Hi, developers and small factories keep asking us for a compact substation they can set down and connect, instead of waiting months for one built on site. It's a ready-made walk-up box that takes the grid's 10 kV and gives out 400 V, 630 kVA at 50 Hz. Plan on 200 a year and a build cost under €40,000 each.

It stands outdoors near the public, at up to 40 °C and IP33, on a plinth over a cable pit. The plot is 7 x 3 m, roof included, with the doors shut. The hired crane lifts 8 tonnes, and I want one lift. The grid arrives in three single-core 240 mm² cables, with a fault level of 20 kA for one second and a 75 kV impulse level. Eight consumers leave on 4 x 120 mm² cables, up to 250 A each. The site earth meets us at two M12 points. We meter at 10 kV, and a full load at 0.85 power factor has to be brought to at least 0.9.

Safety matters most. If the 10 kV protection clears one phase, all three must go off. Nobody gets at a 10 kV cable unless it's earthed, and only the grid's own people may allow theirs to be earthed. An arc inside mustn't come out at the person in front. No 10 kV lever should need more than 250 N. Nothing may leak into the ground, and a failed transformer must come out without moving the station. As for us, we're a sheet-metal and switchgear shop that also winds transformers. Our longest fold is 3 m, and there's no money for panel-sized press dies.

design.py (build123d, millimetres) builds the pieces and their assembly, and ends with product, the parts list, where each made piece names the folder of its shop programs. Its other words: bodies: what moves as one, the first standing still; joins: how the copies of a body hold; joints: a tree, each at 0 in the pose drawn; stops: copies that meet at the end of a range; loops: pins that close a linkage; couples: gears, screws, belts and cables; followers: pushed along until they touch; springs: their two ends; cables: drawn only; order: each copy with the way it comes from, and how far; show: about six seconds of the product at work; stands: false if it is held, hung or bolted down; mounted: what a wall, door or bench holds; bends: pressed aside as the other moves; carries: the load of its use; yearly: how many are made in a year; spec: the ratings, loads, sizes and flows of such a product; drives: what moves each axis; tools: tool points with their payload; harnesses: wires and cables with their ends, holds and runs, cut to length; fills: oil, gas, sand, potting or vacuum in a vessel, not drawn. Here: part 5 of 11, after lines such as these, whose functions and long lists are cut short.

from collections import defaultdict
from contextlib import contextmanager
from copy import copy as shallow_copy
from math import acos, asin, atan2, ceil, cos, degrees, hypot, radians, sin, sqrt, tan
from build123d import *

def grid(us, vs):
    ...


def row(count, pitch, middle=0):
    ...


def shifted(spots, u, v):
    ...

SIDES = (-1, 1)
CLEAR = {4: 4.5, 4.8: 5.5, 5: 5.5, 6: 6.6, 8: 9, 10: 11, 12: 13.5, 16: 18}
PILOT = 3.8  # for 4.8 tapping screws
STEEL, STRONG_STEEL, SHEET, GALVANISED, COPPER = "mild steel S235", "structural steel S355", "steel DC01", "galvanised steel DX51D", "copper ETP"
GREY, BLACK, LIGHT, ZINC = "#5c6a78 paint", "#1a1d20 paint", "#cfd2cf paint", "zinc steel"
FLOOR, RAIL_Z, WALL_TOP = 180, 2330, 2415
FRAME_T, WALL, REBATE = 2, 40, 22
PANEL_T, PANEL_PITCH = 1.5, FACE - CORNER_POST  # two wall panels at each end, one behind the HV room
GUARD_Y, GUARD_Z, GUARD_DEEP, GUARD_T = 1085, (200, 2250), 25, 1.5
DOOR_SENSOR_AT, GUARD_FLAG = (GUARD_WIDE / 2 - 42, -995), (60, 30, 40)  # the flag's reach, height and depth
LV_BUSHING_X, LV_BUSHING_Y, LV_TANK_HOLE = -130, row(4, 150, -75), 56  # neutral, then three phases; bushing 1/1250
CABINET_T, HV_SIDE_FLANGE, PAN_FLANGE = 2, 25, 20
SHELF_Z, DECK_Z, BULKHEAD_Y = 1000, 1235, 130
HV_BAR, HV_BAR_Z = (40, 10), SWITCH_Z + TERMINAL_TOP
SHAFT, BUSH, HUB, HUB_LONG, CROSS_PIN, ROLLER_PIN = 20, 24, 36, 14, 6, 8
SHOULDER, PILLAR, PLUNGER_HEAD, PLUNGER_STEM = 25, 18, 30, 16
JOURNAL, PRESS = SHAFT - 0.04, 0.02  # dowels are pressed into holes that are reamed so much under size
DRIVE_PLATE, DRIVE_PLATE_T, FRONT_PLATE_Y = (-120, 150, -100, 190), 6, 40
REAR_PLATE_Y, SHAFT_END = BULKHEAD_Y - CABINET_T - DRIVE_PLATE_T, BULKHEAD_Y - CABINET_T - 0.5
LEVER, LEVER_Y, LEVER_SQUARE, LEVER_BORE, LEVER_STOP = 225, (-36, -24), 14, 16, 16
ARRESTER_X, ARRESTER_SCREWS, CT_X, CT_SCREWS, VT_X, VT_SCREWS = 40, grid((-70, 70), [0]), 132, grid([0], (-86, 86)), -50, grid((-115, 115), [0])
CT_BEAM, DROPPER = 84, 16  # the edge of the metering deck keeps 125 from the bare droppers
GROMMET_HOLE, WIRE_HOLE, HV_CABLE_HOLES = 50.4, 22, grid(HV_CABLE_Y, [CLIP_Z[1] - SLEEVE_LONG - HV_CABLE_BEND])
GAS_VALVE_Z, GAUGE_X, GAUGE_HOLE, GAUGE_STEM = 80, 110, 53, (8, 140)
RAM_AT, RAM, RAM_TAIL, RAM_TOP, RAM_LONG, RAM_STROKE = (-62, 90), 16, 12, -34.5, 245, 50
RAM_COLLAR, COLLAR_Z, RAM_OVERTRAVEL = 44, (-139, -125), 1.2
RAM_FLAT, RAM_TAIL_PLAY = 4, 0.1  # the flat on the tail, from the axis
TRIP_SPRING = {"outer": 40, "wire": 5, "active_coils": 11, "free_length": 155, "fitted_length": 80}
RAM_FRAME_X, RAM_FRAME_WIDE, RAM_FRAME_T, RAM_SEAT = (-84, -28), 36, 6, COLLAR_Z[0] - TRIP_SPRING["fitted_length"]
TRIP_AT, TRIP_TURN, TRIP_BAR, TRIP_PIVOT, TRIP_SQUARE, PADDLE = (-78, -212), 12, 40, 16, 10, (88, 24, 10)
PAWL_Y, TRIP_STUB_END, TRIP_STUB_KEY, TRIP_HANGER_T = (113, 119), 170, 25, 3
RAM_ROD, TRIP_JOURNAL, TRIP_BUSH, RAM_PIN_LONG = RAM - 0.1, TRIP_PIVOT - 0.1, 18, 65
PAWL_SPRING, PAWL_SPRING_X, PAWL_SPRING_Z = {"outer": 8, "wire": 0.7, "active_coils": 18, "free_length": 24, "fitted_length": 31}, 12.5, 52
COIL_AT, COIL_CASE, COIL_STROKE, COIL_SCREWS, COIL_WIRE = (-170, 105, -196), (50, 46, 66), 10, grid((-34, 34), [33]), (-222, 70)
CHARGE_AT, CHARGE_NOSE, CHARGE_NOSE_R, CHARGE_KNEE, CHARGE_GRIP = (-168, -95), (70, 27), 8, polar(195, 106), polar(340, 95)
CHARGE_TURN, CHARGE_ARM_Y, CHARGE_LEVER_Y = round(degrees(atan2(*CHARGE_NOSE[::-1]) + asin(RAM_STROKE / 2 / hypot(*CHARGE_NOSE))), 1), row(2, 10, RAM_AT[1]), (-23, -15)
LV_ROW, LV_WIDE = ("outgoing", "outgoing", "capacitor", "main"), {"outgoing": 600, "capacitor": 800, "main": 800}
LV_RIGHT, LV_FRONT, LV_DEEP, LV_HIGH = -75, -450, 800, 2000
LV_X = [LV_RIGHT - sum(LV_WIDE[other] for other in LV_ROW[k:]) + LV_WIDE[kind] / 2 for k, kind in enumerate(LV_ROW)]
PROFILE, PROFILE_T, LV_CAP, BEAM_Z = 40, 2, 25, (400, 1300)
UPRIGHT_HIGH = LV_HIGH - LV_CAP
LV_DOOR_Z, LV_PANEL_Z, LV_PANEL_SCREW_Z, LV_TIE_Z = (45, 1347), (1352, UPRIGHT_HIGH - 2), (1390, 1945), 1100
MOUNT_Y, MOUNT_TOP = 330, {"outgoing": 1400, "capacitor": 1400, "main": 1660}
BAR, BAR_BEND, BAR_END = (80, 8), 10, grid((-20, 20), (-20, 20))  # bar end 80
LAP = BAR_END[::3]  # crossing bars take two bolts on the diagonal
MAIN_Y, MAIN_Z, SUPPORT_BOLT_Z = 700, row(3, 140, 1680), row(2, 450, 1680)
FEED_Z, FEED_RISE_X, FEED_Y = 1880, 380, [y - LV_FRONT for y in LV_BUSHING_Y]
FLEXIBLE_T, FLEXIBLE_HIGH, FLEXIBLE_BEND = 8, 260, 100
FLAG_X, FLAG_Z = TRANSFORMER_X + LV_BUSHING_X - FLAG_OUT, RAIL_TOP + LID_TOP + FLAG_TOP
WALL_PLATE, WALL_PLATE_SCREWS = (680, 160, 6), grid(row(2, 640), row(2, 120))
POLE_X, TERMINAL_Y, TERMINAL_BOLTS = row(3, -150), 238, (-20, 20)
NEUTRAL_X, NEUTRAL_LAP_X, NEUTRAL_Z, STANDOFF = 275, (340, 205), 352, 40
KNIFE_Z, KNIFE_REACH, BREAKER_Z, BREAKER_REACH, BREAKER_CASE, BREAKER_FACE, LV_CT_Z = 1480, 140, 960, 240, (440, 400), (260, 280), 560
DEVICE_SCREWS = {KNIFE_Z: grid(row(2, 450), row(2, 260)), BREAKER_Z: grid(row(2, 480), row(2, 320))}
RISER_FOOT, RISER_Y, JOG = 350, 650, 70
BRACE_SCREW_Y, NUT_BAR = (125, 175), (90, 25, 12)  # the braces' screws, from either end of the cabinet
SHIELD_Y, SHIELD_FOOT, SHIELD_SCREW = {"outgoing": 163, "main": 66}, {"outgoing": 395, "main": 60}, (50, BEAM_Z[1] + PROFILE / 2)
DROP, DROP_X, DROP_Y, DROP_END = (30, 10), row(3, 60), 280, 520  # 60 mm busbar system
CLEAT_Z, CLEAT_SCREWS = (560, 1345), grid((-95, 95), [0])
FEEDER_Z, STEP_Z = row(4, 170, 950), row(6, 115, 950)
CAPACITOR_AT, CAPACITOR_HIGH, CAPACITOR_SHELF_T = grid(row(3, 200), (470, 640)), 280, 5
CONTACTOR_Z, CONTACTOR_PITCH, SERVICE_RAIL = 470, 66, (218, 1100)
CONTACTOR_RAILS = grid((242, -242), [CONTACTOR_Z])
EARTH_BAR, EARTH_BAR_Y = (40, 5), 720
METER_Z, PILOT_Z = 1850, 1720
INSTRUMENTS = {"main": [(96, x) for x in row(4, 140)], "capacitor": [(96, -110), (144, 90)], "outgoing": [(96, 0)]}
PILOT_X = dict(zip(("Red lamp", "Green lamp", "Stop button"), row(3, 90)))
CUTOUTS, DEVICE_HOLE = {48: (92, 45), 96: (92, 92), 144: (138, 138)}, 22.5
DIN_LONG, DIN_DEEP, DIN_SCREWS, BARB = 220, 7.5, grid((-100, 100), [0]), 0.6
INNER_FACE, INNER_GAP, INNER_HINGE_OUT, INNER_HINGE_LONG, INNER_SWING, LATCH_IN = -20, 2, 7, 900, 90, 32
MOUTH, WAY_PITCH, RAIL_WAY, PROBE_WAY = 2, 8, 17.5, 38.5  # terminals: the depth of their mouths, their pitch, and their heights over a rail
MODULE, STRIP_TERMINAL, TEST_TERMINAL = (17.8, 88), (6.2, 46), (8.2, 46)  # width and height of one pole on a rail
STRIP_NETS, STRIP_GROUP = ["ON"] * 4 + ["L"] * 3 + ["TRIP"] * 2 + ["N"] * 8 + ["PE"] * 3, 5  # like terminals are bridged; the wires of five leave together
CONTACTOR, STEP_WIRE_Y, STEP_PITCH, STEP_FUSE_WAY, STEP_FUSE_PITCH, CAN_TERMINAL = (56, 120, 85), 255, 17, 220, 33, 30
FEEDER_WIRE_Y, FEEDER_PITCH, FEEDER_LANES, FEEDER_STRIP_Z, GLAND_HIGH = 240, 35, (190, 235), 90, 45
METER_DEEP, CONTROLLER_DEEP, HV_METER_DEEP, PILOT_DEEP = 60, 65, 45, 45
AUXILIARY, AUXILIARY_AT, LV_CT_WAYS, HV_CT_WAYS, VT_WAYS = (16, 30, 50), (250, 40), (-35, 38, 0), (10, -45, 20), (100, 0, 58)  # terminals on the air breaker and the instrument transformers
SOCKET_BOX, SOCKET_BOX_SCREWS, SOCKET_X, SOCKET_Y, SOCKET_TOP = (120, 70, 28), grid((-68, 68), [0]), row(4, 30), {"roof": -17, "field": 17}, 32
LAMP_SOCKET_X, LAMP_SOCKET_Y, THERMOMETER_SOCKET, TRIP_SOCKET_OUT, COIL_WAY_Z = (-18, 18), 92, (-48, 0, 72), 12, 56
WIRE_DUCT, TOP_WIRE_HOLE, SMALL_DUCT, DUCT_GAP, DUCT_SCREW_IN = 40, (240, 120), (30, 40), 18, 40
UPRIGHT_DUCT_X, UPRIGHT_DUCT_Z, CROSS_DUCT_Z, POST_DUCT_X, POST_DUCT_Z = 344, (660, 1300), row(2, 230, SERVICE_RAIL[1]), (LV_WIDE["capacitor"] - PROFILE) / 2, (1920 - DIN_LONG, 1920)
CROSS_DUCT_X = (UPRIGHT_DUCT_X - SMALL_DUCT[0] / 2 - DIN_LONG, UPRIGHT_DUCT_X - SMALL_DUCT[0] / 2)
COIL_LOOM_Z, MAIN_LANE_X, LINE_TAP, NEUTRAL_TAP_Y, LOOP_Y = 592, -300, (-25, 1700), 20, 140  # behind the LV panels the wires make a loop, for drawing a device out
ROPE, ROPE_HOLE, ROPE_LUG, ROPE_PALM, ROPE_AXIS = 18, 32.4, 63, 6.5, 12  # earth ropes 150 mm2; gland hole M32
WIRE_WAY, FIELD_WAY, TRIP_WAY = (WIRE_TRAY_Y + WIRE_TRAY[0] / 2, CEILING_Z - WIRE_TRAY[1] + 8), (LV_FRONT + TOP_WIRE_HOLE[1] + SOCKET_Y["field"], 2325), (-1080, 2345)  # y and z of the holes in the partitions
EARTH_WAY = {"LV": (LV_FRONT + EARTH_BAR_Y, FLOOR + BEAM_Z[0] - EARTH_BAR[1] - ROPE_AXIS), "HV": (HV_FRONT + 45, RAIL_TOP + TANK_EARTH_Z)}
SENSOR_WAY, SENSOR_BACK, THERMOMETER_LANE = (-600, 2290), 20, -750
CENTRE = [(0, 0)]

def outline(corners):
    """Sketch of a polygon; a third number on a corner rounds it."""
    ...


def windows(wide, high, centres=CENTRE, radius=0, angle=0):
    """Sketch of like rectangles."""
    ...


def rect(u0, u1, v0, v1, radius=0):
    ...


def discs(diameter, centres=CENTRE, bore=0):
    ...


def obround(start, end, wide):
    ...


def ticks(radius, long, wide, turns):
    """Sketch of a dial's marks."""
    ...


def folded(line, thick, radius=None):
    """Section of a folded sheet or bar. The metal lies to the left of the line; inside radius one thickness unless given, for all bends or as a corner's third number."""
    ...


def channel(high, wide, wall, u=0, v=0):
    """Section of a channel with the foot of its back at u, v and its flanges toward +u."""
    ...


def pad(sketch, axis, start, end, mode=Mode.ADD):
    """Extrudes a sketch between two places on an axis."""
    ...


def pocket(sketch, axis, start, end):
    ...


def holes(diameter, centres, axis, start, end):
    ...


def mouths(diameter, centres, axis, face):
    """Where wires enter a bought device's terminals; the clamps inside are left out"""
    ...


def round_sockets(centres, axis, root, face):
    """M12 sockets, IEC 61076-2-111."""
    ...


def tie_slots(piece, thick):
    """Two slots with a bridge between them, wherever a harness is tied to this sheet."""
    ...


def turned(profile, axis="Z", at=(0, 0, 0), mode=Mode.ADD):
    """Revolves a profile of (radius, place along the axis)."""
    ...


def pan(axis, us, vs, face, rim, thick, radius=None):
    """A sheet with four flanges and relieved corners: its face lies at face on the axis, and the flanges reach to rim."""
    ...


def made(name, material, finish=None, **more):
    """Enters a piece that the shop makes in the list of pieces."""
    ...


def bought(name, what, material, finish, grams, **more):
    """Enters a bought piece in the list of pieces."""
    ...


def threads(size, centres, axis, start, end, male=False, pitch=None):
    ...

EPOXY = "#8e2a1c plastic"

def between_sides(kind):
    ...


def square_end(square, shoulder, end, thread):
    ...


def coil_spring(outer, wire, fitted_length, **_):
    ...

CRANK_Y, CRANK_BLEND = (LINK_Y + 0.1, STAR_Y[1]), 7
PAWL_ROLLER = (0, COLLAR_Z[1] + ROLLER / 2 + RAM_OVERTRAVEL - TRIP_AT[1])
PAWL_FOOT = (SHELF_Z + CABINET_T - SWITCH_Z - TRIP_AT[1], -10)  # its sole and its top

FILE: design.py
@made("Trip pawl", STEEL, ZINC)
def make_trip_pawl():
    (sole, instep), top, tail = PAWL_FOOT, PAWL_ROLLER[1] + 1.5 * ROLLER_PIN, COIL_AT[0] - TRIP_AT[0] - 6
    with BuildPart() as part:
        pad(outline([(tail, 8, 4), (tail, -12, 4), (-12, -12, 8), (30, sole, 4), (70, sole, 4), (70, instep, 4), (24, instep, 6), (12, 10, 6), (12, top, 10), (-12, top, 10), (-12, 8, 6)]), "Y", *PAWL_Y)
        holes(3, [(8, PAWL_SPRING_Z)], "Y", *PAWL_Y)  # for the spring's hook
        pocket(windows(TRIP_SQUARE + 0.2, TRIP_SQUARE + 0.2), "Y", *PAWL_Y)
        holes(ROLLER_PIN, [PAWL_ROLLER], "Y", *PAWL_Y)
    return part.part


@made("Ram frame", STEEL, ZINC)
def make_ram_frame():
    """Its tab is welded to the bulkhead and the rear plate, and stops the pawl's foot."""
    (tip, back), low, top, turn = RAM_FRAME_X, RAM_SEAT - RAM_FRAME_T, COLLAR_Z[1] + RAM_STROKE + RAM_FRAME_T, radians(TRIP_TURN)
    stop = TRIP_AT[1] + (back - TRIP_AT[0]) * tan(turn) + PAWL_FOOT[1] / cos(turn)
    with BuildPart() as part:
        pad(folded([(tip, low), (back, low), (back, top), (tip, top)], RAM_FRAME_T), "Y", *row(2, RAM_FRAME_WIDE, RAM_AT[1]))
        pad(rect(RAM_AT[1], BULKHEAD_Y - CABINET_T, stop, DRIVE_PLATE[2] - 1), "X", back - RAM_FRAME_T, back)
        pad(rect(RAM_AT[1], REAR_PLATE_Y, stop, top - 2 * RAM_FRAME_T - 1), "X", back - RAM_FRAME_T, back)
        pocket(rect(tip, back, 0, CRANK_Y[1] + 1), "Z", top - 5 * RAM_FRAME_T, top)  # the crank passes here
        holes(RAM, [RAM_AT], "Z", top - RAM_FRAME_T, top)
        pocket(Pos(*RAM_AT) * (discs(RAM_TAIL + RAM_TAIL_PLAY) - rect(-RAM, -RAM_FLAT - RAM_TAIL_PLAY, -RAM, RAM)), "Z", low, RAM_SEAT)  # keys the ram's tail
        holes(3, [(sum(PAWL_Y) / 2, TRIP_AT[1] + PAWL_SPRING_Z)], "X", back - RAM_FRAME_T, back)  # for the pawl spring's hook
    return part.part


@made("Trip ram", "steel C45", "blackened steel")
def make_trip_ram():
    """The flat on its tail runs in the frame's D-hole over the whole stroke, and keeps the cross pin under the charging arm."""
    rod, tail, foot = RAM_ROD / 2, RAM_TAIL / 2 - 0.05, RAM_TOP - RAM_LONG
    with BuildPart() as part:
        turned([(0, foot), (tail, foot, 1), (tail, RAM_SEAT), (rod, RAM_SEAT), (rod, RAM_TOP), (0, RAM_TOP)])
        pocket(rect(-RAM, -RAM_FLAT, -RAM, RAM), "Z", foot, RAM_SEAT)
        holes(ROLLER_PIN, [(0, sum(COLLAR_Z) / 2)], "X", -RAM, RAM)
    return part.part


@made("Ram collar", "alloy steel 42CrMo4", "blackened steel")
def make_ram_collar():
    with BuildPart() as part:
        pad(discs(RAM_COLLAR, bore=RAM), "Z", *COLLAR_Z)
        holes(ROLLER_PIN - PRESS, [(0, sum(COLLAR_Z) / 2)], "X", -RAM_COLLAR, RAM_COLLAR)
    return part.part


@made("Trip spring", "spring steel", "blackened steel")
def make_trip_spring():
    return coil_spring(**TRIP_SPRING)


@made("Pawl spring", "spring steel", "blackened steel")
def make_pawl_spring():
    return coil_spring(**PAWL_SPRING)


@bought("Trip bush", "flanged PTFE-lined bush 16 x 18 x 10", "phosphor bronze", "brass", 6)
def make_trip_bush():
    with BuildPart() as part:
        pad(discs(TRIP_BUSH + 0.04, bore=TRIP_PIVOT), "Y", -9, 0)
        pad(discs(24, bore=TRIP_PIVOT), "Y", 0, 1)
    return part.part


TRIP_COIL = "shunt trip solenoid 230 V 300 VA, 80 N over 10, with return spring"


@bought("Trip coil", TRIP_COIL, STEEL, "black paint", 850)
def make_trip_coil():
    wide, deep, high = COIL_CASE
    with BuildPart() as part:
        pad(windows(wide, deep), "Z", 0, high)
        pad(windows(wide + 34, 24, [(0, high / 2)], 4), "Y", deep / 2 - 2, deep / 2)
        holes(CLEAR[4.8], COIL_SCREWS, "Y", 0, deep)
        holes(10.1, CENTRE, "Z", 0, 10)
        holes(16.1, CENTRE, "Z", 10, 50 + COIL_STROKE)
        mouths(4, grid(row(3, WAY_PITCH), [COIL_WAY_Z]), "Y", -deep / 2)
    return part.part


@bought("Trip coil plunger", TRIP_COIL, STEEL, ZINC, 100)
def make_trip_coil_plunger():
    with BuildPart() as part:
        turned([(0, -6), (15, -6), (15, -2), (5, -2), (5, 10 + COIL_STROKE), (8, 10 + COIL_STROKE), (8, 50 + COIL_STROKE), (0, 50 + COIL_STROKE)])
    return part.part


CHARGE_COLLAR = (0.3, BULKHEAD_Y - CABINET_T - 0.3)


@made("Charging shaft", STEEL, ZINC, threads=threads(8, CENTRE, "Y", CHARGE_LEVER_Y[0], CHARGE_LEVER_Y[0] + 18))
def make_charging_shaft():
    with BuildPart() as part:
        pad(discs(JOURNAL), "Y", CHARGE_LEVER_Y[1], BULKHEAD_Y + 5)
        pad(discs(SHOULDER), "Y", *CHARGE_COLLAR)
        square_end(LEVER_SQUARE, CHARGE_LEVER_Y[1], CHARGE_LEVER_Y[0], 8)
    return part.part


@made("Charging arm", STEEL, ZINC)
def make_charging_arm():
    """Its nose presses the ram's pin down. At rest its tail leans on the cabinet's side, and the nose is clear of the ram's stroke."""
    tail, knee = (between_sides("feeder")[0] - CHARGE_AT[0] + 12, 70), (42, 32)
    with BuildPart() as part:
        pad(discs(44) + obround((0, 0), tail, 24) + obround((0, 0), knee, 28) + obround(knee, CHARGE_NOSE, 2 * CHARGE_NOSE_R), "Y", *CHARGE_ARM_Y)
        holes(SHOULDER + 0.1, CENTRE, "Y", *CHARGE_ARM_Y)
    return part.part


@made("Charging lever", STRONG_STEEL, "#d9b316 paint", threads=threads(10, [CHARGE_GRIP], "Y", *CHARGE_LEVER_Y))
def make_charging_lever():
    """Its knee clears the damper at the end of the stroke."""
    with BuildPart() as part:
        pad(obround((0, 0), CHARGE_KNEE, HUB) + obround(CHARGE_KNEE, CHARGE_GRIP, HUB), "Y", *CHARGE_LEVER_Y)
        pocket(windows(LEVER_SQUARE + 0.2, LEVER_SQUARE + 0.2), "Y", *CHARGE_LEVER_Y)
        holes(10, [CHARGE_GRIP], "Y", *CHARGE_LEVER_Y)
    return part.part


def foot_plate(screws, wide):
    pad(windows(2 * screws[1][0] + 24, wide, radius=6), "Z", 0, 4)
    holes(CLEAR[4.8], screws, "Z", 0, 4)


ARRESTER_HIGH, VT_HIGH = 240, 330


@bought("Surge arrester", "metal-oxide surge arrester 17 kV 5 kA on its foot, with moulded-in line and earth leads", "silicone", "#7d8790 plastic", 1400)
def make_surge_arrester():
    sheds = [corner for z in row(5, 38, 115) for corner in ((28, z - 4), (50, z - 4), (50, z - 1), (28, z + 10))]
    with BuildPart() as part:
        foot_plate(ARRESTER_SCREWS, 70)
        turned([(0, 4), (28, 4), *sheds, (28, ARRESTER_HIGH - 20, 5), (6, ARRESTER_HIGH - 20), (6, ARRESTER_HIGH), (0, ARRESTER_HIGH)])
    return part.part


@bought("HV current transformer", "cast-resin window current transformer 12 kV 50/5 A", "cast epoxy", EPOXY, 9500)
def make_hv_current_transformer():
    level = HV_BAR_Z + HV_BAR[1] / 2 - DECK_Z
    with BuildPart() as part:
        pad(windows(90, 2 * CT_SCREWS[1][1] + 24, radius=6), "Z", 0, 4)
        holes(CLEAR[4.8], CT_SCREWS, "Z", 0, 4)
        pad(windows(76, 90, radius=15), "Z", 4, level)
        for z in row(3, 40, 100):
            pad(windows(100, 116, radius=25), "Z", z, z + 10)
        turned([(0, -50), (75, -50, 15), (75, 50, 15), (0, 50)], "X", (0, 0, level))
        pocket(windows(HV_BAR[0] + 2, HV_BAR[1] + 2, [(0, level)]), "X", -50, 50)  # CT window
        mouths(5, grid(row(2, WAY_PITCH, HV_CT_WAYS[0]), HV_CT_WAYS[2:]), "Y", HV_CT_WAYS[1])
    return part.part


@bought("Voltage transformer", "cast-resin single-pole voltage transformer 10 kV / 100 V 30 VA with fuse", "cast epoxy", EPOXY, 21000, threads=threads(10, CENTRE, "Z", VT_HIGH, VT_HIGH + 12, male=True))
def make_voltage_transformer():
    with BuildPart() as part:
        pad(windows(200, 148, radius=25), "Z", 4, 220)
        fillet(part.edges().group_by(Axis.Z)[-1], 20)
        foot_plate(VT_SCREWS, 150)
        turned([(0, 220), (40, 220), (28, VT_HIGH - 10, 6), (8, VT_HIGH - 10), (8, VT_HIGH), (5, VT_HIGH), (5, VT_HIGH + 12), (0, VT_HIGH + 12)])
        mouths(5, grid(row(3, WAY_PITCH), VT_WAYS[2:]), "X", VT_WAYS[0])
    return part.part


DROPPER_Z = (CABINET_T + VT_HIGH, HV_BAR_Z)


@made("Dropper", COPPER, "copper", threads=threads(10, CENTRE, "Z", DROPPER_Z[0], DROPPER_Z[0] + 16) + threads(10, CENTRE, "Z", DROPPER_Z[1], DROPPER_Z[1] - 16))
def make_dropper():
    """A rigid rod from the busbars' lap to a voltage transformer; a fitter clamps his portable earths on it."""
    foot, top = DROPPER_Z
    with BuildPart() as part:
        pad(discs(DROPPER), "Z", foot, top)
        holes(10, CENTRE, "Z", foot, foot + 20)
        holes(10, CENTRE, "Z", top - 20, top)
    return part.part


# ======================================================================== Cabinet doors and devices


def barb(edge, sheet=CABINET_T):
    """Section of a catch that springs out behind a sheet, at a cut-out's edge."""
    return [(edge - 0.2, sheet + 0.1), (edge + BARB, sheet + 0.1), (edge - 0.2, sheet + 8)]


def inner_door(wide, heights):
    pan("Y", row(2, wide), heights, INNER_FACE, CABINET_T, CABINET_T)
    holes(DEVICE_HOLE, [(wide / 2 - LATCH_IN, sum(heights) / 2)], "Y", INNER_FACE, 0)


INNER_HINGE = f"weld-on continuous pin hinge 12 x {INNER_HINGE_LONG} with stop"
KNUCKLES = row(9, INNER_HINGE_LONG / 9)


def knuckles(section, middles):
    for z in middles:
        pad(section, "Z", *row(2, KNUCKLES[1] - KNUCKLES[0] - 0.1, z))


@bought("Pin hinge foot", INNER_HINGE, STEEL, ZINC, 1300)
def make_pin_hinge_foot():
    face = INNER_FACE + INNER_HINGE_OUT
    horn = Rot(0, 0, -INNER_SWING) * outline([(-3, 0), (-3, face - 4, 3), (22, face - 4), (22, face), (3, face), (3, 0)])  # the open door's face meets it
    with BuildPart() as part:
        pad(discs(6), "Z", KNUCKLES[0], KNUCKLES[-1])
        knuckles(discs(12) + rect(-10, 4, 0, INNER_HINGE_OUT) + horn, KNUCKLES[::2])
    return part.part


@bought("Pin hinge wing", INNER_HINGE, STEEL, ZINC, 320)
def make_pin_hinge_wing():
    with BuildPart() as part:
        pad(rect(6.2, INNER_HINGE_OUT, -4, 4), "Z", KNUCKLES[1], KNUCKLES[-2])
        knuckles(discs(12, bore=6.2) + rect(4, INNER_HINGE_OUT, -4, 4), KNUCKLES[1::2])
    return part.part


CAM_LATCH = "snap-in quarter-turn cam latch 22 with detent, worked by a double-bit key"


@bought("Latch barrel", CAM_LATCH, "zinc", "chrome", 40)
def make_latch_barrel():
    with BuildPart() as part:
        turned([(5.05, -4), (14, -4, 2), (14, 0), (11.05, 0), *barb(DEVICE_HOLE / 2), (11.05, 20), (5.05, 20)], "Y")
    return part.part


TONGUE_Y = (CABINET_T - INNER_FACE + 0.1, CABINET_T - INNER_FACE + 3.1)


@bought("Latch tongue", CAM_LATCH, STEEL, ZINC, 36)
def make_latch_tongue():
    with BuildPart() as part:
        pad(obround((0, 0), (LATCH_IN + 6, 0), 18), "Y", *TONGUE_Y)
        pad(discs(10), "Y", -4, TONGUE_Y[0])
        pocket(discs(5) + windows(2, 8), "Y", -4, 4)  # for the key
    return part.part


@bought("DIN rail", "DIN rail 35 x 7.5, 220 long", GALVANISED, ZINC, 75)
def make_din_rail():
    with BuildPart() as part:
        pad(folded([(-6.5, -17.5), (-6.5, -13.5), (0, -13.5), (0, 13.5), (-6.5, 13.5), (-6.5, 17.5)], 1, 0.6), "X", *row(2, DIN_LONG))
        pocket(windows(15, 5.3, grid(row(9, 25), [0]), 2.6), "Y", -1, 0)
    return part.part


def rail_device(wide, high, deep):
    """A case on a DIN foot, whose floor lies on the rail's lips at y = 0."""
    pad(windows(wide, high), "Y", -deep, 4)
    pocket(outline([(0, -17.65), (1.3, -17.65), (1.3, -15.5), (4, -15.5), (4, 15.5), (1.3, 15.5), (1.3, 17.65), (0, 17.65)]), "X", *row(2, wide))


def rail_terminals(high, count, pitch, diameter=4):
    for z in row(2, high):
        mouths(diameter, grid(row(count, pitch), [-RAIL_WAY]), "Z", z)


def miniature_breaker(poles):
    pitch, high = MODULE
    with BuildPart() as part:
        rail_device(poles * pitch, high, 44)
        pad(windows(poles * pitch, 45), "Y", -62, -44)
        pad(windows(poles * pitch - 5.6, 8, [(0, 6)]), "Y", -72, -62)
        holes(7, grid(row(poles, pitch), row(2, 66)), "Y", -44, -36)
        rail_terminals(high, poles, pitch, 7)
    return part.part


@bought("Miniature breaker", "miniature circuit breaker, 2 poles, 230 V 10 A 25 kA", "PA6 V0", "white plastic", 220)
def make_miniature_breaker():
    return miniature_breaker(2)


@bought("VT breaker", "miniature circuit breaker for voltage transformers, 3 poles, 100 V 3 A", "PA6 V0", "white plastic", 330)
def make_vt_breaker():
    return miniature_breaker(3)


def terminal_strip(count, pitch, high):
    with BuildPart() as part:
        rail_device(count * pitch, high, 40)
        holes(4, grid(row(count, pitch), row(2, 24)), "Y", -40, -32)
        rail_terminals(high, count, pitch, 4.5)
    return part.part


@bought("Terminal strip", "20 rail terminals 4 mm2, 800 V 32 A, three of them for earth, with plug-in bridges", "PA6 V0", "#a9a79c plastic", 200)
def make_terminal_strip():
    return terminal_strip(len(STRIP_NETS), *STRIP_TERMINAL)


@bought("Test terminals", "8 rail test terminals 6 mm2 with shorting links; the last is for earth, and bridged to the star points", "PA6 V0", "#a9a79c plastic", 190)
def make_test_terminals():
    return terminal_strip(8, *TEST_TERMINAL)


@bought("Trip relay", "rail relay, coil 230 V, one make contact 16 A", "PA6 V0", "#d8d8d2 plastic", 90)
def make_trip_relay():
    with BuildPart() as part:
        rail_device(*MODULE, 44)
        pad(windows(MODULE[0], 45), "Y", -60, -44)
        rail_terminals(MODULE[1], 2, WAY_PITCH)
    return part.part


@bought("Fan thermostat", "rail temperature controller for a Pt100 probe, with relay, 230 V 5 A", "PC V0", "#d8d8d2 plastic", 250)
def make_fan_thermostat():
    pitch, high = MODULE
    with BuildPart() as part:
        rail_device(2 * pitch, high, 44)
        pad(windows(2 * pitch, 45), "Y", -60, -44)
        pad(discs(22), "Y", -68, -60)
        for way, z in zip((RAIL_WAY, PROBE_WAY), row(2, high)):
            mouths(4, grid(row(3, WAY_PITCH), [-way]), "Z", z)
    return part.part


@bought("Contactor", "capacitor contactor 400 V 63 A, coil 230 V with twin terminals", "PA6 V0", "#3c4044 plastic", 950)
def make_contactor():
    _, high, deep = CONTACTOR
    with BuildPart() as part:
        rail_device(*CONTACTOR)
        pad(windows(44, 50), "Y", -135, -deep)
        holes(9, grid(row(3, STEP_PITCH), row(2, 96)), "Y", -deep, 10 - deep)
        for z in row(2, high):
            mouths(10, grid(row(3, STEP_PITCH), [STEP_WIRE_Y - MOUNT_Y + DIN_DEEP]), "Z", z)
        mouths(5, grid(row(2, WAY_PITCH), [-RAIL_WAY]), "Z", high / 2)
    return part.part


CONTROLLER_WAYS = ["U", "N", "COM", *"123456", "k", "l"]
ENERGY_METER_WAYS = [*[way + phase for phase in "ABC" for way in ("k", "U", "l")], "N"]


def instrument(size, deep, ways=0):
    wide, high = CUTOUTS[size]
    with BuildPart() as part:
        pad(windows(max(size, 96), size, radius=2), "Y", -8, 0)
        pad(windows(wide - 0.4, high - 0.4), "Y", 0, deep)
        pad(outline([(side * u, v) for side in SIDES for u, v in barb(wide / 2)[::side]]), "Z", -8, 8)
        pocket(windows(wide - 14, 0.55 * high, [(0, 0.1 * high)]), "Y", -8, -6)
        if ways:
            mouths(5, grid(row(ways, WAY_PITCH), [0]), "Y", deep)
        else:
            pocket(windows(21, 9), "Y", deep - MOUTH, deep)  # header for a pluggable terminal 5.08, 4 poles
    return part.part


@bought("Panel meter", "meter 96, 400 V 5 A, snap-in", "PC V0", "black plastic", 300)
def make_panel_meter():
    return instrument(96, METER_DEEP, 2)


@bought("Capacitor controller", "power factor controller, meter 144, 6 steps, 230/400 V, snap-in", "PC V0", "black plastic", 700)
def make_capacitor_controller():
    return instrument(144, CONTROLLER_DEEP, len(CONTROLLER_WAYS))


@bought("Energy meter", "three-phase energy meter 144, 100 V 5 A, snap-in", "PC V0", "#3c4044 plastic", 900)
def make_energy_meter():
    return instrument(144, HV_METER_DEEP, len(ENERGY_METER_WAYS))


@bought("Voltage indicator", "capacitive voltage indicator 96 x 48, snap-in", "PC V0", "#27406e plastic", 150)
def make_voltage_indicator():
    return instrument(48, HV_METER_DEEP)


@bought("Gas gauge", "SF6 pressure gauge 52, 0 to 1 bar, with rear stem and capillary, snap-in", "stainless steel 304", "chrome", 170)
def make_gas_gauge():
    case, stem = GAUGE_HOLE / 2 - 0.2, GAUGE_STEM[0] / 2
    with BuildPart() as part:
        turned([(0, -4), (24, -4), (24, -7), (30, -7, 3), (30, 0), (case, 0), *barb(GAUGE_HOLE / 2), (case, 28, 3), (stem, 28), (stem, GAUGE_STEM[1], 1), (0, GAUGE_STEM[1])], "Y")
        pad(outline([(-1.5, -5), (1.5, -5), (0, 17)]), "Y", -5, -4)  # pointer
        pocket(ticks(20, 4, 0.8, row(11, 27, 90)), "Y", -4, -3.7)
    return part.part


def pilot_lamp():
    with BuildPart() as part:
        turned([(0, -14), (14.5, -14, 6), (14.5, 0), (11.05, 0), *barb(DEVICE_HOLE / 2), (11.05, PILOT_DEEP), (0, PILOT_DEEP)], "Y")  # 22 mm device
        mouths(4, grid(row(2, WAY_PITCH), [0]), "Y", PILOT_DEEP)
    return part.part


@bought("Red lamp", "LED pilot lamp 22, red, 230 V, snap-in", "PC V0", "#c0281e plastic", 25)
def make_red_lamp():
    return pilot_lamp()


@bought("Green lamp", "LED pilot lamp 22, green, 230 V, snap-in", "PC V0", "#1e9048 plastic", 25)
def make_green_lamp():
    return pilot_lamp()


@bought("Stop button", "emergency stop button 22 with latching mushroom head 40, 230 V 6 A, snap-in", "PC V0", "#c0281e plastic", 60)
def make_stop_button():
    with BuildPart() as part:
        turned([(0, -34), (20, -34, 8), (20, -22), (10, -20), (10, -10), (14.5, -10, 2), (14.5, 0), (11.05, 0), *barb(DEVICE_HOLE / 2), (11.05, PILOT_DEEP), (0, PILOT_DEEP)], "Y")  # 22 mm device
        mouths(4, grid(row(2, WAY_PITCH), [0]), "Y", PILOT_DEEP)
    return part.part


@bought("Door sensor", "inductive door sensor 22, range 8, two-wire 230 V 0.3 A, with M12 power inlet, snap-in", "PBT-GF30 V0", "#d9731a plastic", 70)
def make_door_sensor():
    tip = 2 * GUARD_T + 4 - GUARD_FLAG[2]
    with BuildPart() as part:
        turned([(0, tip), (9, tip, 1), (9, -8), (14.5, -8, 2), (14.5, 0), (11.05, 0), *barb(DEVICE_HOLE / 2, GUARD_T), (11.05, SENSOR_BACK), (0, SENSOR_BACK)], "Y")  # 22 mm device
        mouths(9, CENTRE, "Y", SENSOR_BACK)
    return part.part


@bought("Air sensor", "Pt100 air temperature probe 22, with M12 inlet, snap-in", "PBT-GF30 V0", "#d8d8d2 plastic", 40)
def make_air_sensor():
    with BuildPart() as part:
        turned([(0, -90), (3, -90, 2), (3, -14), (14.5, -14, 3), (14.5, 0), (11.05, 0), *barb(DEVICE_HOLE / 2), (11.05, SENSOR_BACK), (0, SENSOR_BACK)], "Y")  # 22 mm device
        mouths(9, CENTRE, "Y", SENSOR_BACK)
    return part.part


@bought("Trip inlet", "M12 power inlet 630 V 16 A with three leads 1.5 mm2, snap-in for a hole of 22", "PBT-GF30 V0", "black plastic", 20)
def make_trip_inlet():
    stem = WIRE_HOLE / 2 - 0.2
    with BuildPart() as part:
        turned([(0, -4), (14, -4, 1), (14, 0), (stem, 0), *barb(WIRE_HOLE / 2), (stem, SENSOR_BACK), (0, SENSOR_BACK)], "Y")
        round_sockets(CENTRE, "Y", 0, -TRIP_SOCKET_OUT)
    return part.part


@bought("Socket box", "passive distributor 230 V 12 A: eight numbered M12 power sockets, and a header 5.08 of 6 poles underneath", "PBT-GF30 V0", "#3c4044 plastic", 380)
def make_socket_box():
    """The roof and the transformer room are unplugged here."""
    long, wide, high = SOCKET_BOX
    with BuildPart() as part:
        pad(windows(long, wide, radius=5), "Z", 0, high)
        foot_plate(SOCKET_BOX_SCREWS, 24)
        round_sockets(grid(SOCKET_X, SOCKET_Y.values()), "Z", high, SOCKET_TOP)
        pocket(windows(31, 9), "Z", 0, MOUTH)
    return part.part


def device_terminals(reach):
    return grid([x + u for x in POLE_X for u in TERMINAL_BOLTS], (-reach, reach))


def power_device(level, reach):
    """Foot plate with four tapped bosses, and six tapped terminal pads."""
    screws = DEVICE_SCREWS[level]
    pad(windows(*[2 * half + 24 for half in screws[-1]], radius=5), "Y", MOUNT_Y - 4, MOUNT_Y)
    pad(windows(BAR[0], 70, grid(POLE_X, row(2, 2 * reach - 30))), "Y", TERMINAL_Y, MOUNT_Y)
    pad(discs(20, screws), "Y", MOUNT_Y - 16, MOUNT_Y)
    holes(8, screws, "Y", MOUNT_Y - 16, MOUNT_Y)
    holes(12, device_terminals(reach), "Y", TERMINAL_Y, TERMINAL_Y + 28)


def device_threads(level, reach):
    return threads(12, device_terminals(reach), "Y", TERMINAL_Y, TERMINAL_Y + 26) + threads(8, DEVICE_SCREWS[level], "Y", MOUNT_Y, MOUNT_Y - 16)


KNIFE_SWITCH = "rotary-operated knife switch, 3 poles, 400 V 1500 A, with detent"


@bought("Knife switch", KNIFE_SWITCH, "BMC", "#4a4038 plastic", 17000, threads=device_threads(KNIFE_Z, KNIFE_REACH))
def make_knife_switch():
    with BuildPart() as part:
        power_device(KNIFE_Z, KNIFE_REACH)
        pad(windows(100, 200, grid(POLE_X, [0]), 8), "Y", 190, MOUNT_Y)
        pad(windows(420, 70, radius=8), "Y", 140, 190)
        holes(14.1, CENTRE, "Y", 140, 180)
    return part.part


@bought("Knife switch handle", KNIFE_SWITCH, "bakelite", "black plastic", 600)
def make_knife_switch_handle():
    with BuildPart() as part:
        turned([(0, -35), (38, -35, 8), (38, -3), (7, -3), (7, 179.9), (0, 179.9)], "Y")
        pad(obround((0, -25), (0, 130), 28), "Y", -60, -33)
    return part.part


@bought("Air breaker", "fixed air circuit breaker, 3 poles, 400 V 1250 A 50 kA, with shunt trip 230 V and a changeover contact", "BMC", "#34383c plastic", 45000, threads=device_threads(BREAKER_Z, BREAKER_REACH))
def make_air_breaker():
    with BuildPart() as part:
        power_device(BREAKER_Z, BREAKER_REACH)
        pad(windows(*BREAKER_CASE, radius=8), "Y", 30, MOUNT_Y)
        pad(windows(*BREAKER_FACE, radius=8), "Y", -24, 30)
        pocket(windows(70, 200, [(-80, 0)], 3) + windows(24, 200, [(100, 0)], 3) + windows(80, 24, [(20, -30)]), "Y", -24, -20)  # trip unit, charging lever, flags
        pad(discs(28, grid((-2, 42), [40])), "Y", -28, -24)
        pocket(windows(110, 8, grid(POLE_X, row(5, 22, 140))), "Z", 185, 200)  # arc chutes
        side = -BREAKER_CASE[0] / 2 - AUXILIARY[0]
        pad(windows(*AUXILIARY[1:], [AUXILIARY_AT], 2), "X", side, 0)
        mouths(4, shifted(grid([0], row(5, WAY_PITCH)), *AUXILIARY_AT), "X", side)
    return part.part


@bought("LV current transformer", "window current transformer 1250/5 A, with a second clamp on S2 for earthing", "PC V0", "black plastic", 650, threads=threads(5, CENTRE, "Y", 38, 6))
def make_lv_current_transformer():
    with BuildPart() as part:
        pad(windows(128, 76, radius=14), "Z", -25, 25)
        pocket(windows(BAR[0] + 2, BAR[1] + 2, [(0, 1)]), "Z", -25, 25)  # CT window
        holes(5, CENTRE, "Y", 0, 38)  # for the screw that sets it on the bar
        mouths(5, grid(row(3, WAY_PITCH, LV_CT_WAYS[0]), [0]), "Y", LV_CT_WAYS[1])
    return part.part


def bar_device(wide, high, deep):
    """A case whose claws snap behind the three drop bars; their front faces lie at y = 0."""
    pad(windows(wide, high, radius=4), "Y", -deep, DROP[1] + 4)
    pocket(windows(DROP[0] + 0.2, high, grid(DROP_X, [0])), "Y", 0, DROP[1] + 0.1)
    pocket(windows(DROP[0] - 2 * BARB, high, grid(DROP_X, [0])), "Y", 0, DROP[1] + 4)


FEEDER_BREAKER, FEEDER_NOSE, STEP_FUSE = (220, 105, 115), (90, 100), (200, 106, 85)


@bought("Feeder breaker", "moulded-case breaker, 3 poles, 400 V 250 A 35 kA, with box terminals 120 mm2, on a snap-on busbar adaptor", "BMC", "#d8d8d2 plastic", 2900)
def make_feeder_breaker():
    deep = FEEDER_BREAKER[2]
    with BuildPart() as part:
        bar_device(*FEEDER_BREAKER)
        pad(windows(*FEEDER_NOSE, radius=3), "Y", -deep - 8, -deep)
        pad(windows(14, 24, [(14, 0)], 3), "Y", -deep - 35, -deep)
        holes(16, grid(row(2, 170), row(3, FEEDER_PITCH)), "Y", -deep, 20 - deep)
        for x in row(2, FEEDER_BREAKER[0]):
            mouths(18, grid([FEEDER_WIRE_Y - DROP_Y], row(3, FEEDER_PITCH)), "X", x)
    return part.part

@bought("Step fuse switch", "NH00 fuse switch, 3 poles, 400 V, with 80 A fuses, snap-on for 60 mm bars", "PA6 V0", "#8b8f92 plastic", 1400)
def make_step_fuse_switch():
    deep = STEP_FUSE[2]
    with BuildPart() as part:
        bar_device(*STEP_FUSE)
        pocket(windows(60, 22, grid([0], row(3, 33)), 2), "Y", -deep, 3 - deep)
        pad(windows(14, 80, [(60, 0)], 3), "Y", -deep - 18, -deep)
        for x in row(2, STEP_FUSE[0]):
            mouths(10, grid([STEP_FUSE_WAY - DROP_Y], row(3, STEP_FUSE_PITCH)), "X", x)
    return part.part


@bought("Capacitor", "three-phase power capacitor can 450 V 30 kvar, 116 x 280, stud M12", "aluminium 1050-H14", "aluminium", 3200, threads=threads(12, CENTRE, "Z", 0, -16, male=True))
def make_capacitor():
    with BuildPart() as part:
        turned([(0, -16), (6, -16), (6, 0), (58, 0, 4), (58, CAPACITOR_HIGH, 3), (0, CAPACITOR_HIGH)])
        pad(windows(55, 45, radius=3), "Z", CAPACITOR_HIGH, CAPACITOR_HIGH + CAN_TERMINAL)
        mouths(10, grid(row(3, STEP_PITCH), [0]), "Z", CAPACITOR_HIGH + CAN_TERMINAL)
    return part.part


@bought("Neutral standoff", "moulded standoff insulator 40 x 40, M8", "BMC", "#b3261e plastic", 90, threads=threads(8, CENTRE, "Z", 0, 12, male=True) + threads(8, CENTRE, "Z", -STANDOFF, 12 - STANDOFF))
def make_neutral_standoff():
    with BuildPart() as part:
        turned([(0, 12), (4, 12), (4, 0), (17, 0), (20, -STANDOFF / 2), (17, -STANDOFF), (4, -STANDOFF), (4, 14 - STANDOFF), (0, 14 - STANDOFF)])
    return part.part


# ======================================================================== LV cabinets and bars

WALL_PLATE_AT = (sum(LV_BUSHING_Y) / 4, FLOOR + FEED_Z + BAR[1] / 2)
LV_LEFT = LV_X[0] - LV_WIDE[LV_ROW[0]] / 2
BEAM_X = [x - LV_WIDE[kind] / 2 + PROFILE / 2 for x, kind in zip(LV_X, LV_ROW)]  # each cabinet's left side carries the long bars


def lv_partition_openings():
    pocket(windows(WALL_PLATE[0] - 80, WALL_PLATE[1] - 80, [WALL_PLATE_AT], 10), "X", 0, FRAME_T)
    holes(PILOT, shifted(WALL_PLATE_SCREWS, *WALL_PLATE_AT), "X", 0, FRAME_T)
    holes(GROMMET_HOLE, [WIRE_WAY], "X", 0, FRAME_T)
    holes(ROPE_HOLE, [EARTH_WAY["LV"], FIELD_WAY], "X", 0, FRAME_T)
    holes(DEVICE_HOLE, [SENSOR_WAY], "X", 0, FRAME_T)
    tie_slots("LV partition", FRAME_T)


def duct_screws(ends):
    return (ends[0] + DUCT_SCREW_IN, ends[1] - DUCT_SCREW_IN)


@made("LV upright", STEEL, LIGHT)
def make_lv_upright():
    half = PROFILE / 2
    with BuildPart() as part:
        pad(channel(PROFILE, PROFILE, PROFILE_T, 0, -half), "Z", 0, UPRIGHT_HIGH)
        holes(PILOT, grid([half], [*LV_PANEL_SCREW_Z, *duct_screws(POST_DUCT_Z)]), "Y", -half, half)
        holes(CLEAR[8], grid([half], SUPPORT_BOLT_Z), "Y", -half, half)
        holes(CLEAR[8], [(0, LV_TIE_Z)], "X", 0, PROFILE_T)
    return part.part


@made("LV side beam", STEEL, LIGHT)
def make_lv_side_beam():
    with BuildPart() as part:
        pad(channel(PROFILE, PROFILE, PROFILE_T, -PROFILE / 2), "Y", *row(2, LV_DEEP - 2 * PROFILE))
        holes(CLEAR[8], grid([0], [LV_DEEP / 2 - y for y in (FEED_Y[0], EARTH_BAR_Y)]), "Z", 0, PROFILE_T)
        holes(PILOT, [(0, side * (LV_DEEP / 2 - y)) for side, y in grid(SIDES, BRACE_SCREW_Y)], "Z", PROFILE - PROFILE_T, PROFILE)
        holes(PILOT, grid(row(2, LV_DEEP - 2 * SHIELD_SCREW[0]), [PROFILE / 2]), "X", -PROFILE / 2, 0)
    return part.part


def between_uprights(kind):
    return row(2, LV_WIDE[kind] - 2 * PROFILE)


def lv_foot_beam(kind):
    with BuildPart() as part:
        pad(Rot(0, 0, 90) * channel(PROFILE, PROFILE, PROFILE_T, 0, -PROFILE / 2), "X", *between_uprights(kind))
        holes(CLEAR[10], CENTRE, "Z", 0, PROFILE_T)
    return part.part


@made("Wide LV foot beam", STEEL, LIGHT)
def make_wide_lv_foot_beam():
    return lv_foot_beam("main")


@made("Narrow LV foot beam", STEEL, LIGHT)
def make_narrow_lv_foot_beam():
    return lv_foot_beam("outgoing")


def lv_top(kind):
    with BuildPart() as part:
        pan("Z", row(2, LV_WIDE[kind]), (0, LV_DEEP), 0, -LV_CAP, CABINET_T)
        pocket(windows(LV_WIDE[kind] / 4, 8, grid(row(3, 0.3 * LV_WIDE[kind]), row(6, 30, LV_DEEP / 2))), "Z", -CABINET_T, 0)
        holes(CLEAR[10], upright_screws(kind, row(2, LV_DEEP - PROFILE, LV_DEEP / 2)), "Z", -CABINET_T, 0)  # for eye bolts, over the uprights
        if kind != "outgoing":
            holes(GROMMET_HOLE, [TOP_WIRE_HOLE], "Z", -CABINET_T, 0)
            holes(PILOT, shifted(SOCKET_BOX_SCREWS, *TOP_WIRE_HOLE), "Z", -CABINET_T, 0)
            tie_slots("Wide LV top", CABINET_T)
    return part.part


@made("Wide LV top", SHEET, LIGHT)
def make_wide_lv_top():
    return lv_top("main")


@made("Narrow LV top", SHEET, LIGHT)
def make_narrow_lv_top():
    return lv_top("outgoing")


def upright_screws(kind, levels):
    return grid(row(2, LV_WIDE[kind] - PROFILE), levels)


def lv_back(kind):
    """Its foot hooks over the foot beam, and two screws hold its head."""
    (left, right), hook = between_uprights(kind), -PROFILE - PANEL_T
    with BuildPart() as part:
        pad(rect(*row(2, LV_WIDE[kind] - 4), PROFILE + 6, LV_PANEL_Z[1], 3), "Y", 0, PANEL_T)
        pad(folded([(hook, 20), (hook, PROFILE), (PANEL_T, PROFILE), (PANEL_T, PROFILE + 6)], PANEL_T), "X", left + 2, right - 2)
        holes(CLEAR[4.8], upright_screws(kind, LV_PANEL_SCREW_Z[1:]), "Y", 0, PANEL_T)
        pocket(windows(100, 8, grid(row(3, 130), row(5, 24, 200))), "Y", 0, PANEL_T)
    return part.part


@made("Wide LV back", SHEET, LIGHT)
def make_wide_lv_back():
    return lv_back("main")


@made("Narrow LV back", SHEET, LIGHT)
def make_narrow_lv_back():
    return lv_back("outgoing")


@made("LV end sheet", SHEET, LIGHT)
def make_lv_end_sheet():
    with BuildPart() as part:
        pad(rect(2, LV_DEEP - 2, 10, LV_PANEL_Z[1], 3), "X", -PANEL_T, 0)
    return part.part


def lv_panel(kind):
    with BuildPart() as part:
        pad(rect(*row(2, LV_WIDE[kind] - 4), *LV_PANEL_Z, 3), "Y", -CABINET_T, 0)
        holes(CLEAR[4.8], upright_screws(kind, LV_PANEL_SCREW_Z), "Y", -CABINET_T, 0)
        if kind == "main":
            holes(DEVICE_HOLE, [*grid(PILOT_X.values(), [PILOT_Z]), (0, KNIFE_Z)], "Y", -CABINET_T, 0)  # 22 mm hole
        for size, x in INSTRUMENTS[kind]:
            pocket(windows(*CUTOUTS[size], [(x, METER_Z)]), "Y", -CABINET_T, 0)  # cutout 96 or 144
    return part.part


@made("Main panel", SHEET, LIGHT)
def make_main_panel():
    return lv_panel("main")


@made("Capacitor panel", SHEET, LIGHT)
def make_capacitor_panel():
    return lv_panel("capacitor")


@made("Outgoing panel", SHEET, LIGHT)
def make_outgoing_panel():
    return lv_panel("outgoing")


def lv_door_wide(kind):
    return LV_WIDE[kind] - 2 * (PROFILE + INNER_GAP)


def lv_cabinet_door(kind):
    with BuildPart() as part:
        inner_door(lv_door_wide(kind), LV_DOOR_Z)
        pocket(windows(100, 8, grid(row(3, 130), row(5, 24, 170))), "Y", INNER_FACE, 0)
        if kind == "main":
            pocket(windows(BREAKER_FACE[0] + 8, BREAKER_FACE[1] + 6, [(0, BREAKER_Z)], 8), "Y", INNER_FACE, 0)
    return part.part


@made("Main cabinet door", SHEET, LIGHT)
def make_main_cabinet_door():
    return lv_cabinet_door("main")


@made("Capacitor cabinet door", SHEET, LIGHT)
def make_capacitor_cabinet_door():
    return lv_cabinet_door("capacitor")


@made("Outgoing cabinet door", SHEET, LIGHT)
def make_outgoing_cabinet_door():
    return lv_cabinet_door("outgoing")


def shield(kind, openings):
    """The dead front behind a cabinet's door: only the breakers' faces show. Its apron stands on the foot beam."""
    face, foot, (left, right), apron = SHIELD_Y[kind], SHIELD_FOOT[kind], between_uprights(kind), PROFILE
    with BuildPart() as part:
        pan("Y", (left, right), (foot, LV_DOOR_Z[1]), face, PROFILE + 2, PANEL_T)
        pad(folded([(apron, PROFILE), (apron, foot), (apron + 3, foot)], PANEL_T), "X", left + 2 * PANEL_T, right - 2 * PANEL_T)
        pocket(openings + windows(100, 8, grid(row(3, 130), row(5, 24, 170))), "Y", 0, face)
        holes(CLEAR[4.8], [SHIELD_SCREW], "X", left, right)
    return part.part


@made("Outgoing shield", GALVANISED, ZINC)
def make_outgoing_shield():
    return shield("outgoing", windows(*[size + 3 for size in FEEDER_NOSE], grid([0], FEEDER_Z), 3))


@made("Main shield", GALVANISED, ZINC)
def make_main_shield():
    return shield("main", windows(*[size + 4 for size in BREAKER_CASE], [(0, BREAKER_Z)], 8))


def mounting_plate(kind):
    with BuildPart() as part:
        pan("Y", between_uprights(kind), (BEAM_Z[0] - 5, MOUNT_TOP[kind]), 0, 30, CABINET_T)
        if kind == "main":
            holes(CLEAR[8], [screw for z, screws in DEVICE_SCREWS.items() for screw in shifted(screws, 0, z)], "Y", 0, CABINET_T)
        else:
            holes(CLEAR[4.8], [screw for z in CLEAT_Z for screw in shifted(CLEAT_SCREWS, 0, z)], "Y", 0, CABINET_T)
        if kind == "capacitor":
            holes(PILOT, [screw for rail in (*CONTACTOR_RAILS, SERVICE_RAIL) for screw in shifted(DIN_SCREWS, *rail)], "Y", 0, CABINET_T)
            holes(PILOT, grid(duct_screws(CROSS_DUCT_X), CROSS_DUCT_Z) + grid([UPRIGHT_DUCT_X], duct_screws(UPRIGHT_DUCT_Z)), "Y", 0, CABINET_T)
        tie_slots(f"{kind.capitalize()} mounting plate", CABINET_T)
    return part.part


@made("Main mounting plate", GALVANISED, ZINC)
def make_main_mounting_plate():
    return mounting_plate("main")


@made("Capacitor mounting plate", GALVANISED, ZINC)
def make_capacitor_mounting_plate():
    return mounting_plate("capacitor")


@made("Outgoing mounting plate", GALVANISED, ZINC)
def make_outgoing_mounting_plate():
    return mounting_plate("outgoing")


@made("Capacitor shelf", STEEL, LIGHT, threads=threads(12, CAPACITOR_AT, "Z", CAPACITOR_SHELF_T, 0))
def make_capacitor_shelf():
    with BuildPart() as part:
        pad(rect(*row(2, LV_WIDE["capacitor"] - PROFILE), 400, 700, 5), "Z", 0, CAPACITOR_SHELF_T)
        holes(12, CAPACITOR_AT, "Z", 0, CAPACITOR_SHELF_T)
    return part.part


@made("Bar wall plate", "GPO-3 laminate", "#a5352a plastic")
def make_bar_wall_plate():
    with BuildPart() as part:
        pad(windows(*WALL_PLATE[:2], radius=8), "X", 0, WALL_PLATE[2])
        pocket(windows(BAR[0] + 9, BAR[1] + 0.6, grid([y - WALL_PLATE_AT[0] for y in LV_BUSHING_Y], [0.3]), 4), "X", 0, WALL_PLATE[2])
        holes(CLEAR[4.8], WALL_PLATE_SCREWS, "X", 0, WALL_PLATE[2])
    return part.part


SUPPORT_BACK, SUPPORT_BOLTS, SUPPORT_T = LV_DEEP - PROFILE, grid([0], SUPPORT_BOLT_Z), 25


@made("Main bar support", "GPO-3 laminate", "#a5352a plastic", threads=threads(8, SUPPORT_BOLTS, "Y", SUPPORT_BACK, SUPPORT_BACK - 26))
def make_main_bar_support():
    faces = row(2, SUPPORT_T)
    with BuildPart() as part:
        pad(rect(MAIN_Y - 25, SUPPORT_BACK, SUPPORT_BOLT_Z[0] - 16, SUPPORT_BOLT_Z[1] + 16, 4), "X", *faces)
        pocket(windows(BAR[1] + 0.2, BAR[0] + 7, grid([MAIN_Y + BAR[1] / 2], MAIN_Z), 4), "X", *faces)
        holes(8, SUPPORT_BOLTS, "Y", SUPPORT_BACK - 29, SUPPORT_BACK)
    return part.part


@made("Drop bar cleat", "GPO-3 laminate", "#a5352a plastic")
def make_drop_bar_cleat():
    with BuildPart() as part:
        pad(rect(-110, 110, DROP_Y - 18, MOUNT_Y, 4), "Z", *row(2, SUPPORT_T))
        pocket(windows(DROP[0] + 7, DROP[1] + 0.2, grid(DROP_X, [DROP_Y + DROP[1] / 2]), 4), "Z", *row(2, SUPPORT_T))
        holes(PILOT, CLEAT_SCREWS, "Y", MOUNT_Y - 16, MOUNT_Y)
    return part.part


RISER_BRACE_SCREWS, NEUTRAL_BRACE_SCREWS = upright_screws("main", [LV_DEEP - BRACE_SCREW_Y[0]]), upright_screws("main", BRACE_SCREW_Y)[2:]


@made("Riser brace", "GPO-3 laminate", "#a5352a plastic")
def make_riser_brace():
    """A comb that takes a short circuit's pull and push between the three risers."""
    with BuildPart() as part:
        pad(rect(*row(2, LV_WIDE["main"] - 4), RISER_Y - 25, RISER_Y + 45, 4), "Z", 0, SUPPORT_T)
        pocket(windows(BAR[0] + 0.4, 70, grid(POLE_X, [RISER_Y - 28]), 7), "Z", 0, SUPPORT_T)
        holes(CLEAR[4.8], RISER_BRACE_SCREWS, "Z", 0, SUPPORT_T)
    return part.part


@made("Neutral brace", "GPO-3 laminate", "#a5352a plastic")
def make_neutral_brace():
    front, back = row(2, BAR[0], FEED_Y[0])
    with BuildPart() as part:
        pad(rect(NEUTRAL_X - 35, LV_WIDE["main"] / 2 - 2, front, back + 45, 4), "Z", 0, SUPPORT_T)
        pocket(obround(*grid([NEUTRAL_X + BAR[1] / 2], (front, back + 1)), BAR[1] + 0.4), "Z", 0, SUPPORT_T)
        holes(CLEAR[4.8], NEUTRAL_BRACE_SCREWS, "Z", 0, SUPPORT_T)
    return part.part


NUT_BAR_HOLES = grid(row(2, 2 * hypot(*LAP[0])), [0])


@made("Nut bar", STEEL, ZINC, threads=threads(12, NUT_BAR_HOLES, "Z", 0, NUT_BAR[2]))
def make_nut_bar():
    """Takes both bolts of a lap, where no second spanner has room."""
    with BuildPart() as part:
        pad(windows(*NUT_BAR[:2]), "Z", 0, NUT_BAR[2])
        holes(12, NUT_BAR_HOLES, "Z", 0, NUT_BAR[2])
    return part.part


@bought("Flexible link", "laminated copper expansion link 80 x 8, 1250 A, of 0.2 foils with press-welded ends", "copper", "copper", 2900)
def make_flexible_link():
    """Takes up misfit, heat growth and hum between a feed bar and its bushing."""
    back = FEED_RISE_X + BAR[1] - FLAG_X
    with BuildPart() as part:
        pad(folded([(back, FLEXIBLE_HIGH), (back, 0), (BAR[0] / 2, 0)], FLEXIBLE_T, FLEXIBLE_BEND), "Y", *row(2, BAR[0]))
        holes(CLEAR[12], BAR_END, "Z", 0, FLEXIBLE_T)  # bar end 80
    return part.part


def feed_bar(lap_x):
    """From a flexible link, up and through the partition, to a lap in the main cabinet."""
    lap, high = LV_X[-1] + lap_x, FLOOR + FEED_Z
    with BuildPart() as part:
        pad(folded([(lap - BAR[0] / 2, high), (FEED_RISE_X, high), (FEED_RISE_X, FLAG_Z + FLEXIBLE_HIGH - BAR[0])], BAR[1], BAR_BEND), "Y", *row(2, BAR[0]))
        holes(CLEAR[12], shifted(LAP, lap, 0), "Z", high, high + BAR[1])
    return part.part


@made("Feed bar N", COPPER, "copper")
def make_feed_bar_n():
    return feed_bar(NEUTRAL_LAP_X[0])


@made("Feed bar A", COPPER, "copper")
def make_feed_bar_a():
    return feed_bar(POLE_X[0])


@made("Feed bar B", COPPER, "copper")
def make_feed_bar_b():
    return feed_bar(POLE_X[1])


@made("Feed bar C", COPPER, "copper")
def make_feed_bar_c():
    return feed_bar(POLE_X[2])


def terminal_holes(*levels):
    holes(CLEAR[12], grid(TERMINAL_BOLTS, levels), "Y", TERMINAL_Y - BAR[1], TERMINAL_Y)


def switch_bar(phase):
    """From under a feed bar to the knife switch."""
    y, foot = FEED_Y[phase + 1], KNIFE_Z + KNIFE_REACH
    step = [(y - JOG, FEED_Z), (y - JOG, FEED_Z - 120), (TERMINAL_Y - BAR[1], FEED_Z - 120)] if phase else [(TERMINAL_Y - BAR[1], FEED_Z)]
    with BuildPart() as part:
        pad(folded([(y + BAR[0] / 2, FEED_Z), *step, (TERMINAL_Y - BAR[1], foot - 20)], BAR[1], BAR_BEND), "X", *row(2, BAR[0]))
        holes(CLEAR[12], shifted(LAP, 0, y), "Z", FEED_Z - BAR[1], FEED_Z)
        terminal_holes(foot)
        if phase == 2:
            holes(5, [LINE_TAP], "Y", TERMINAL_Y - BAR[1], TERMINAL_Y)  # the station's own supply
    return part.part


@made("Switch bar A", COPPER, "copper")
def make_switch_bar_a():
    return switch_bar(0)


@made("Switch bar B", COPPER, "copper")
def make_switch_bar_b():
    return switch_bar(1)


@made("Switch bar C", COPPER, "copper", threads=threads(5, [LINE_TAP], "Y", TERMINAL_Y - BAR[1], TERMINAL_Y))
def make_switch_bar_c():
    return switch_bar(2)
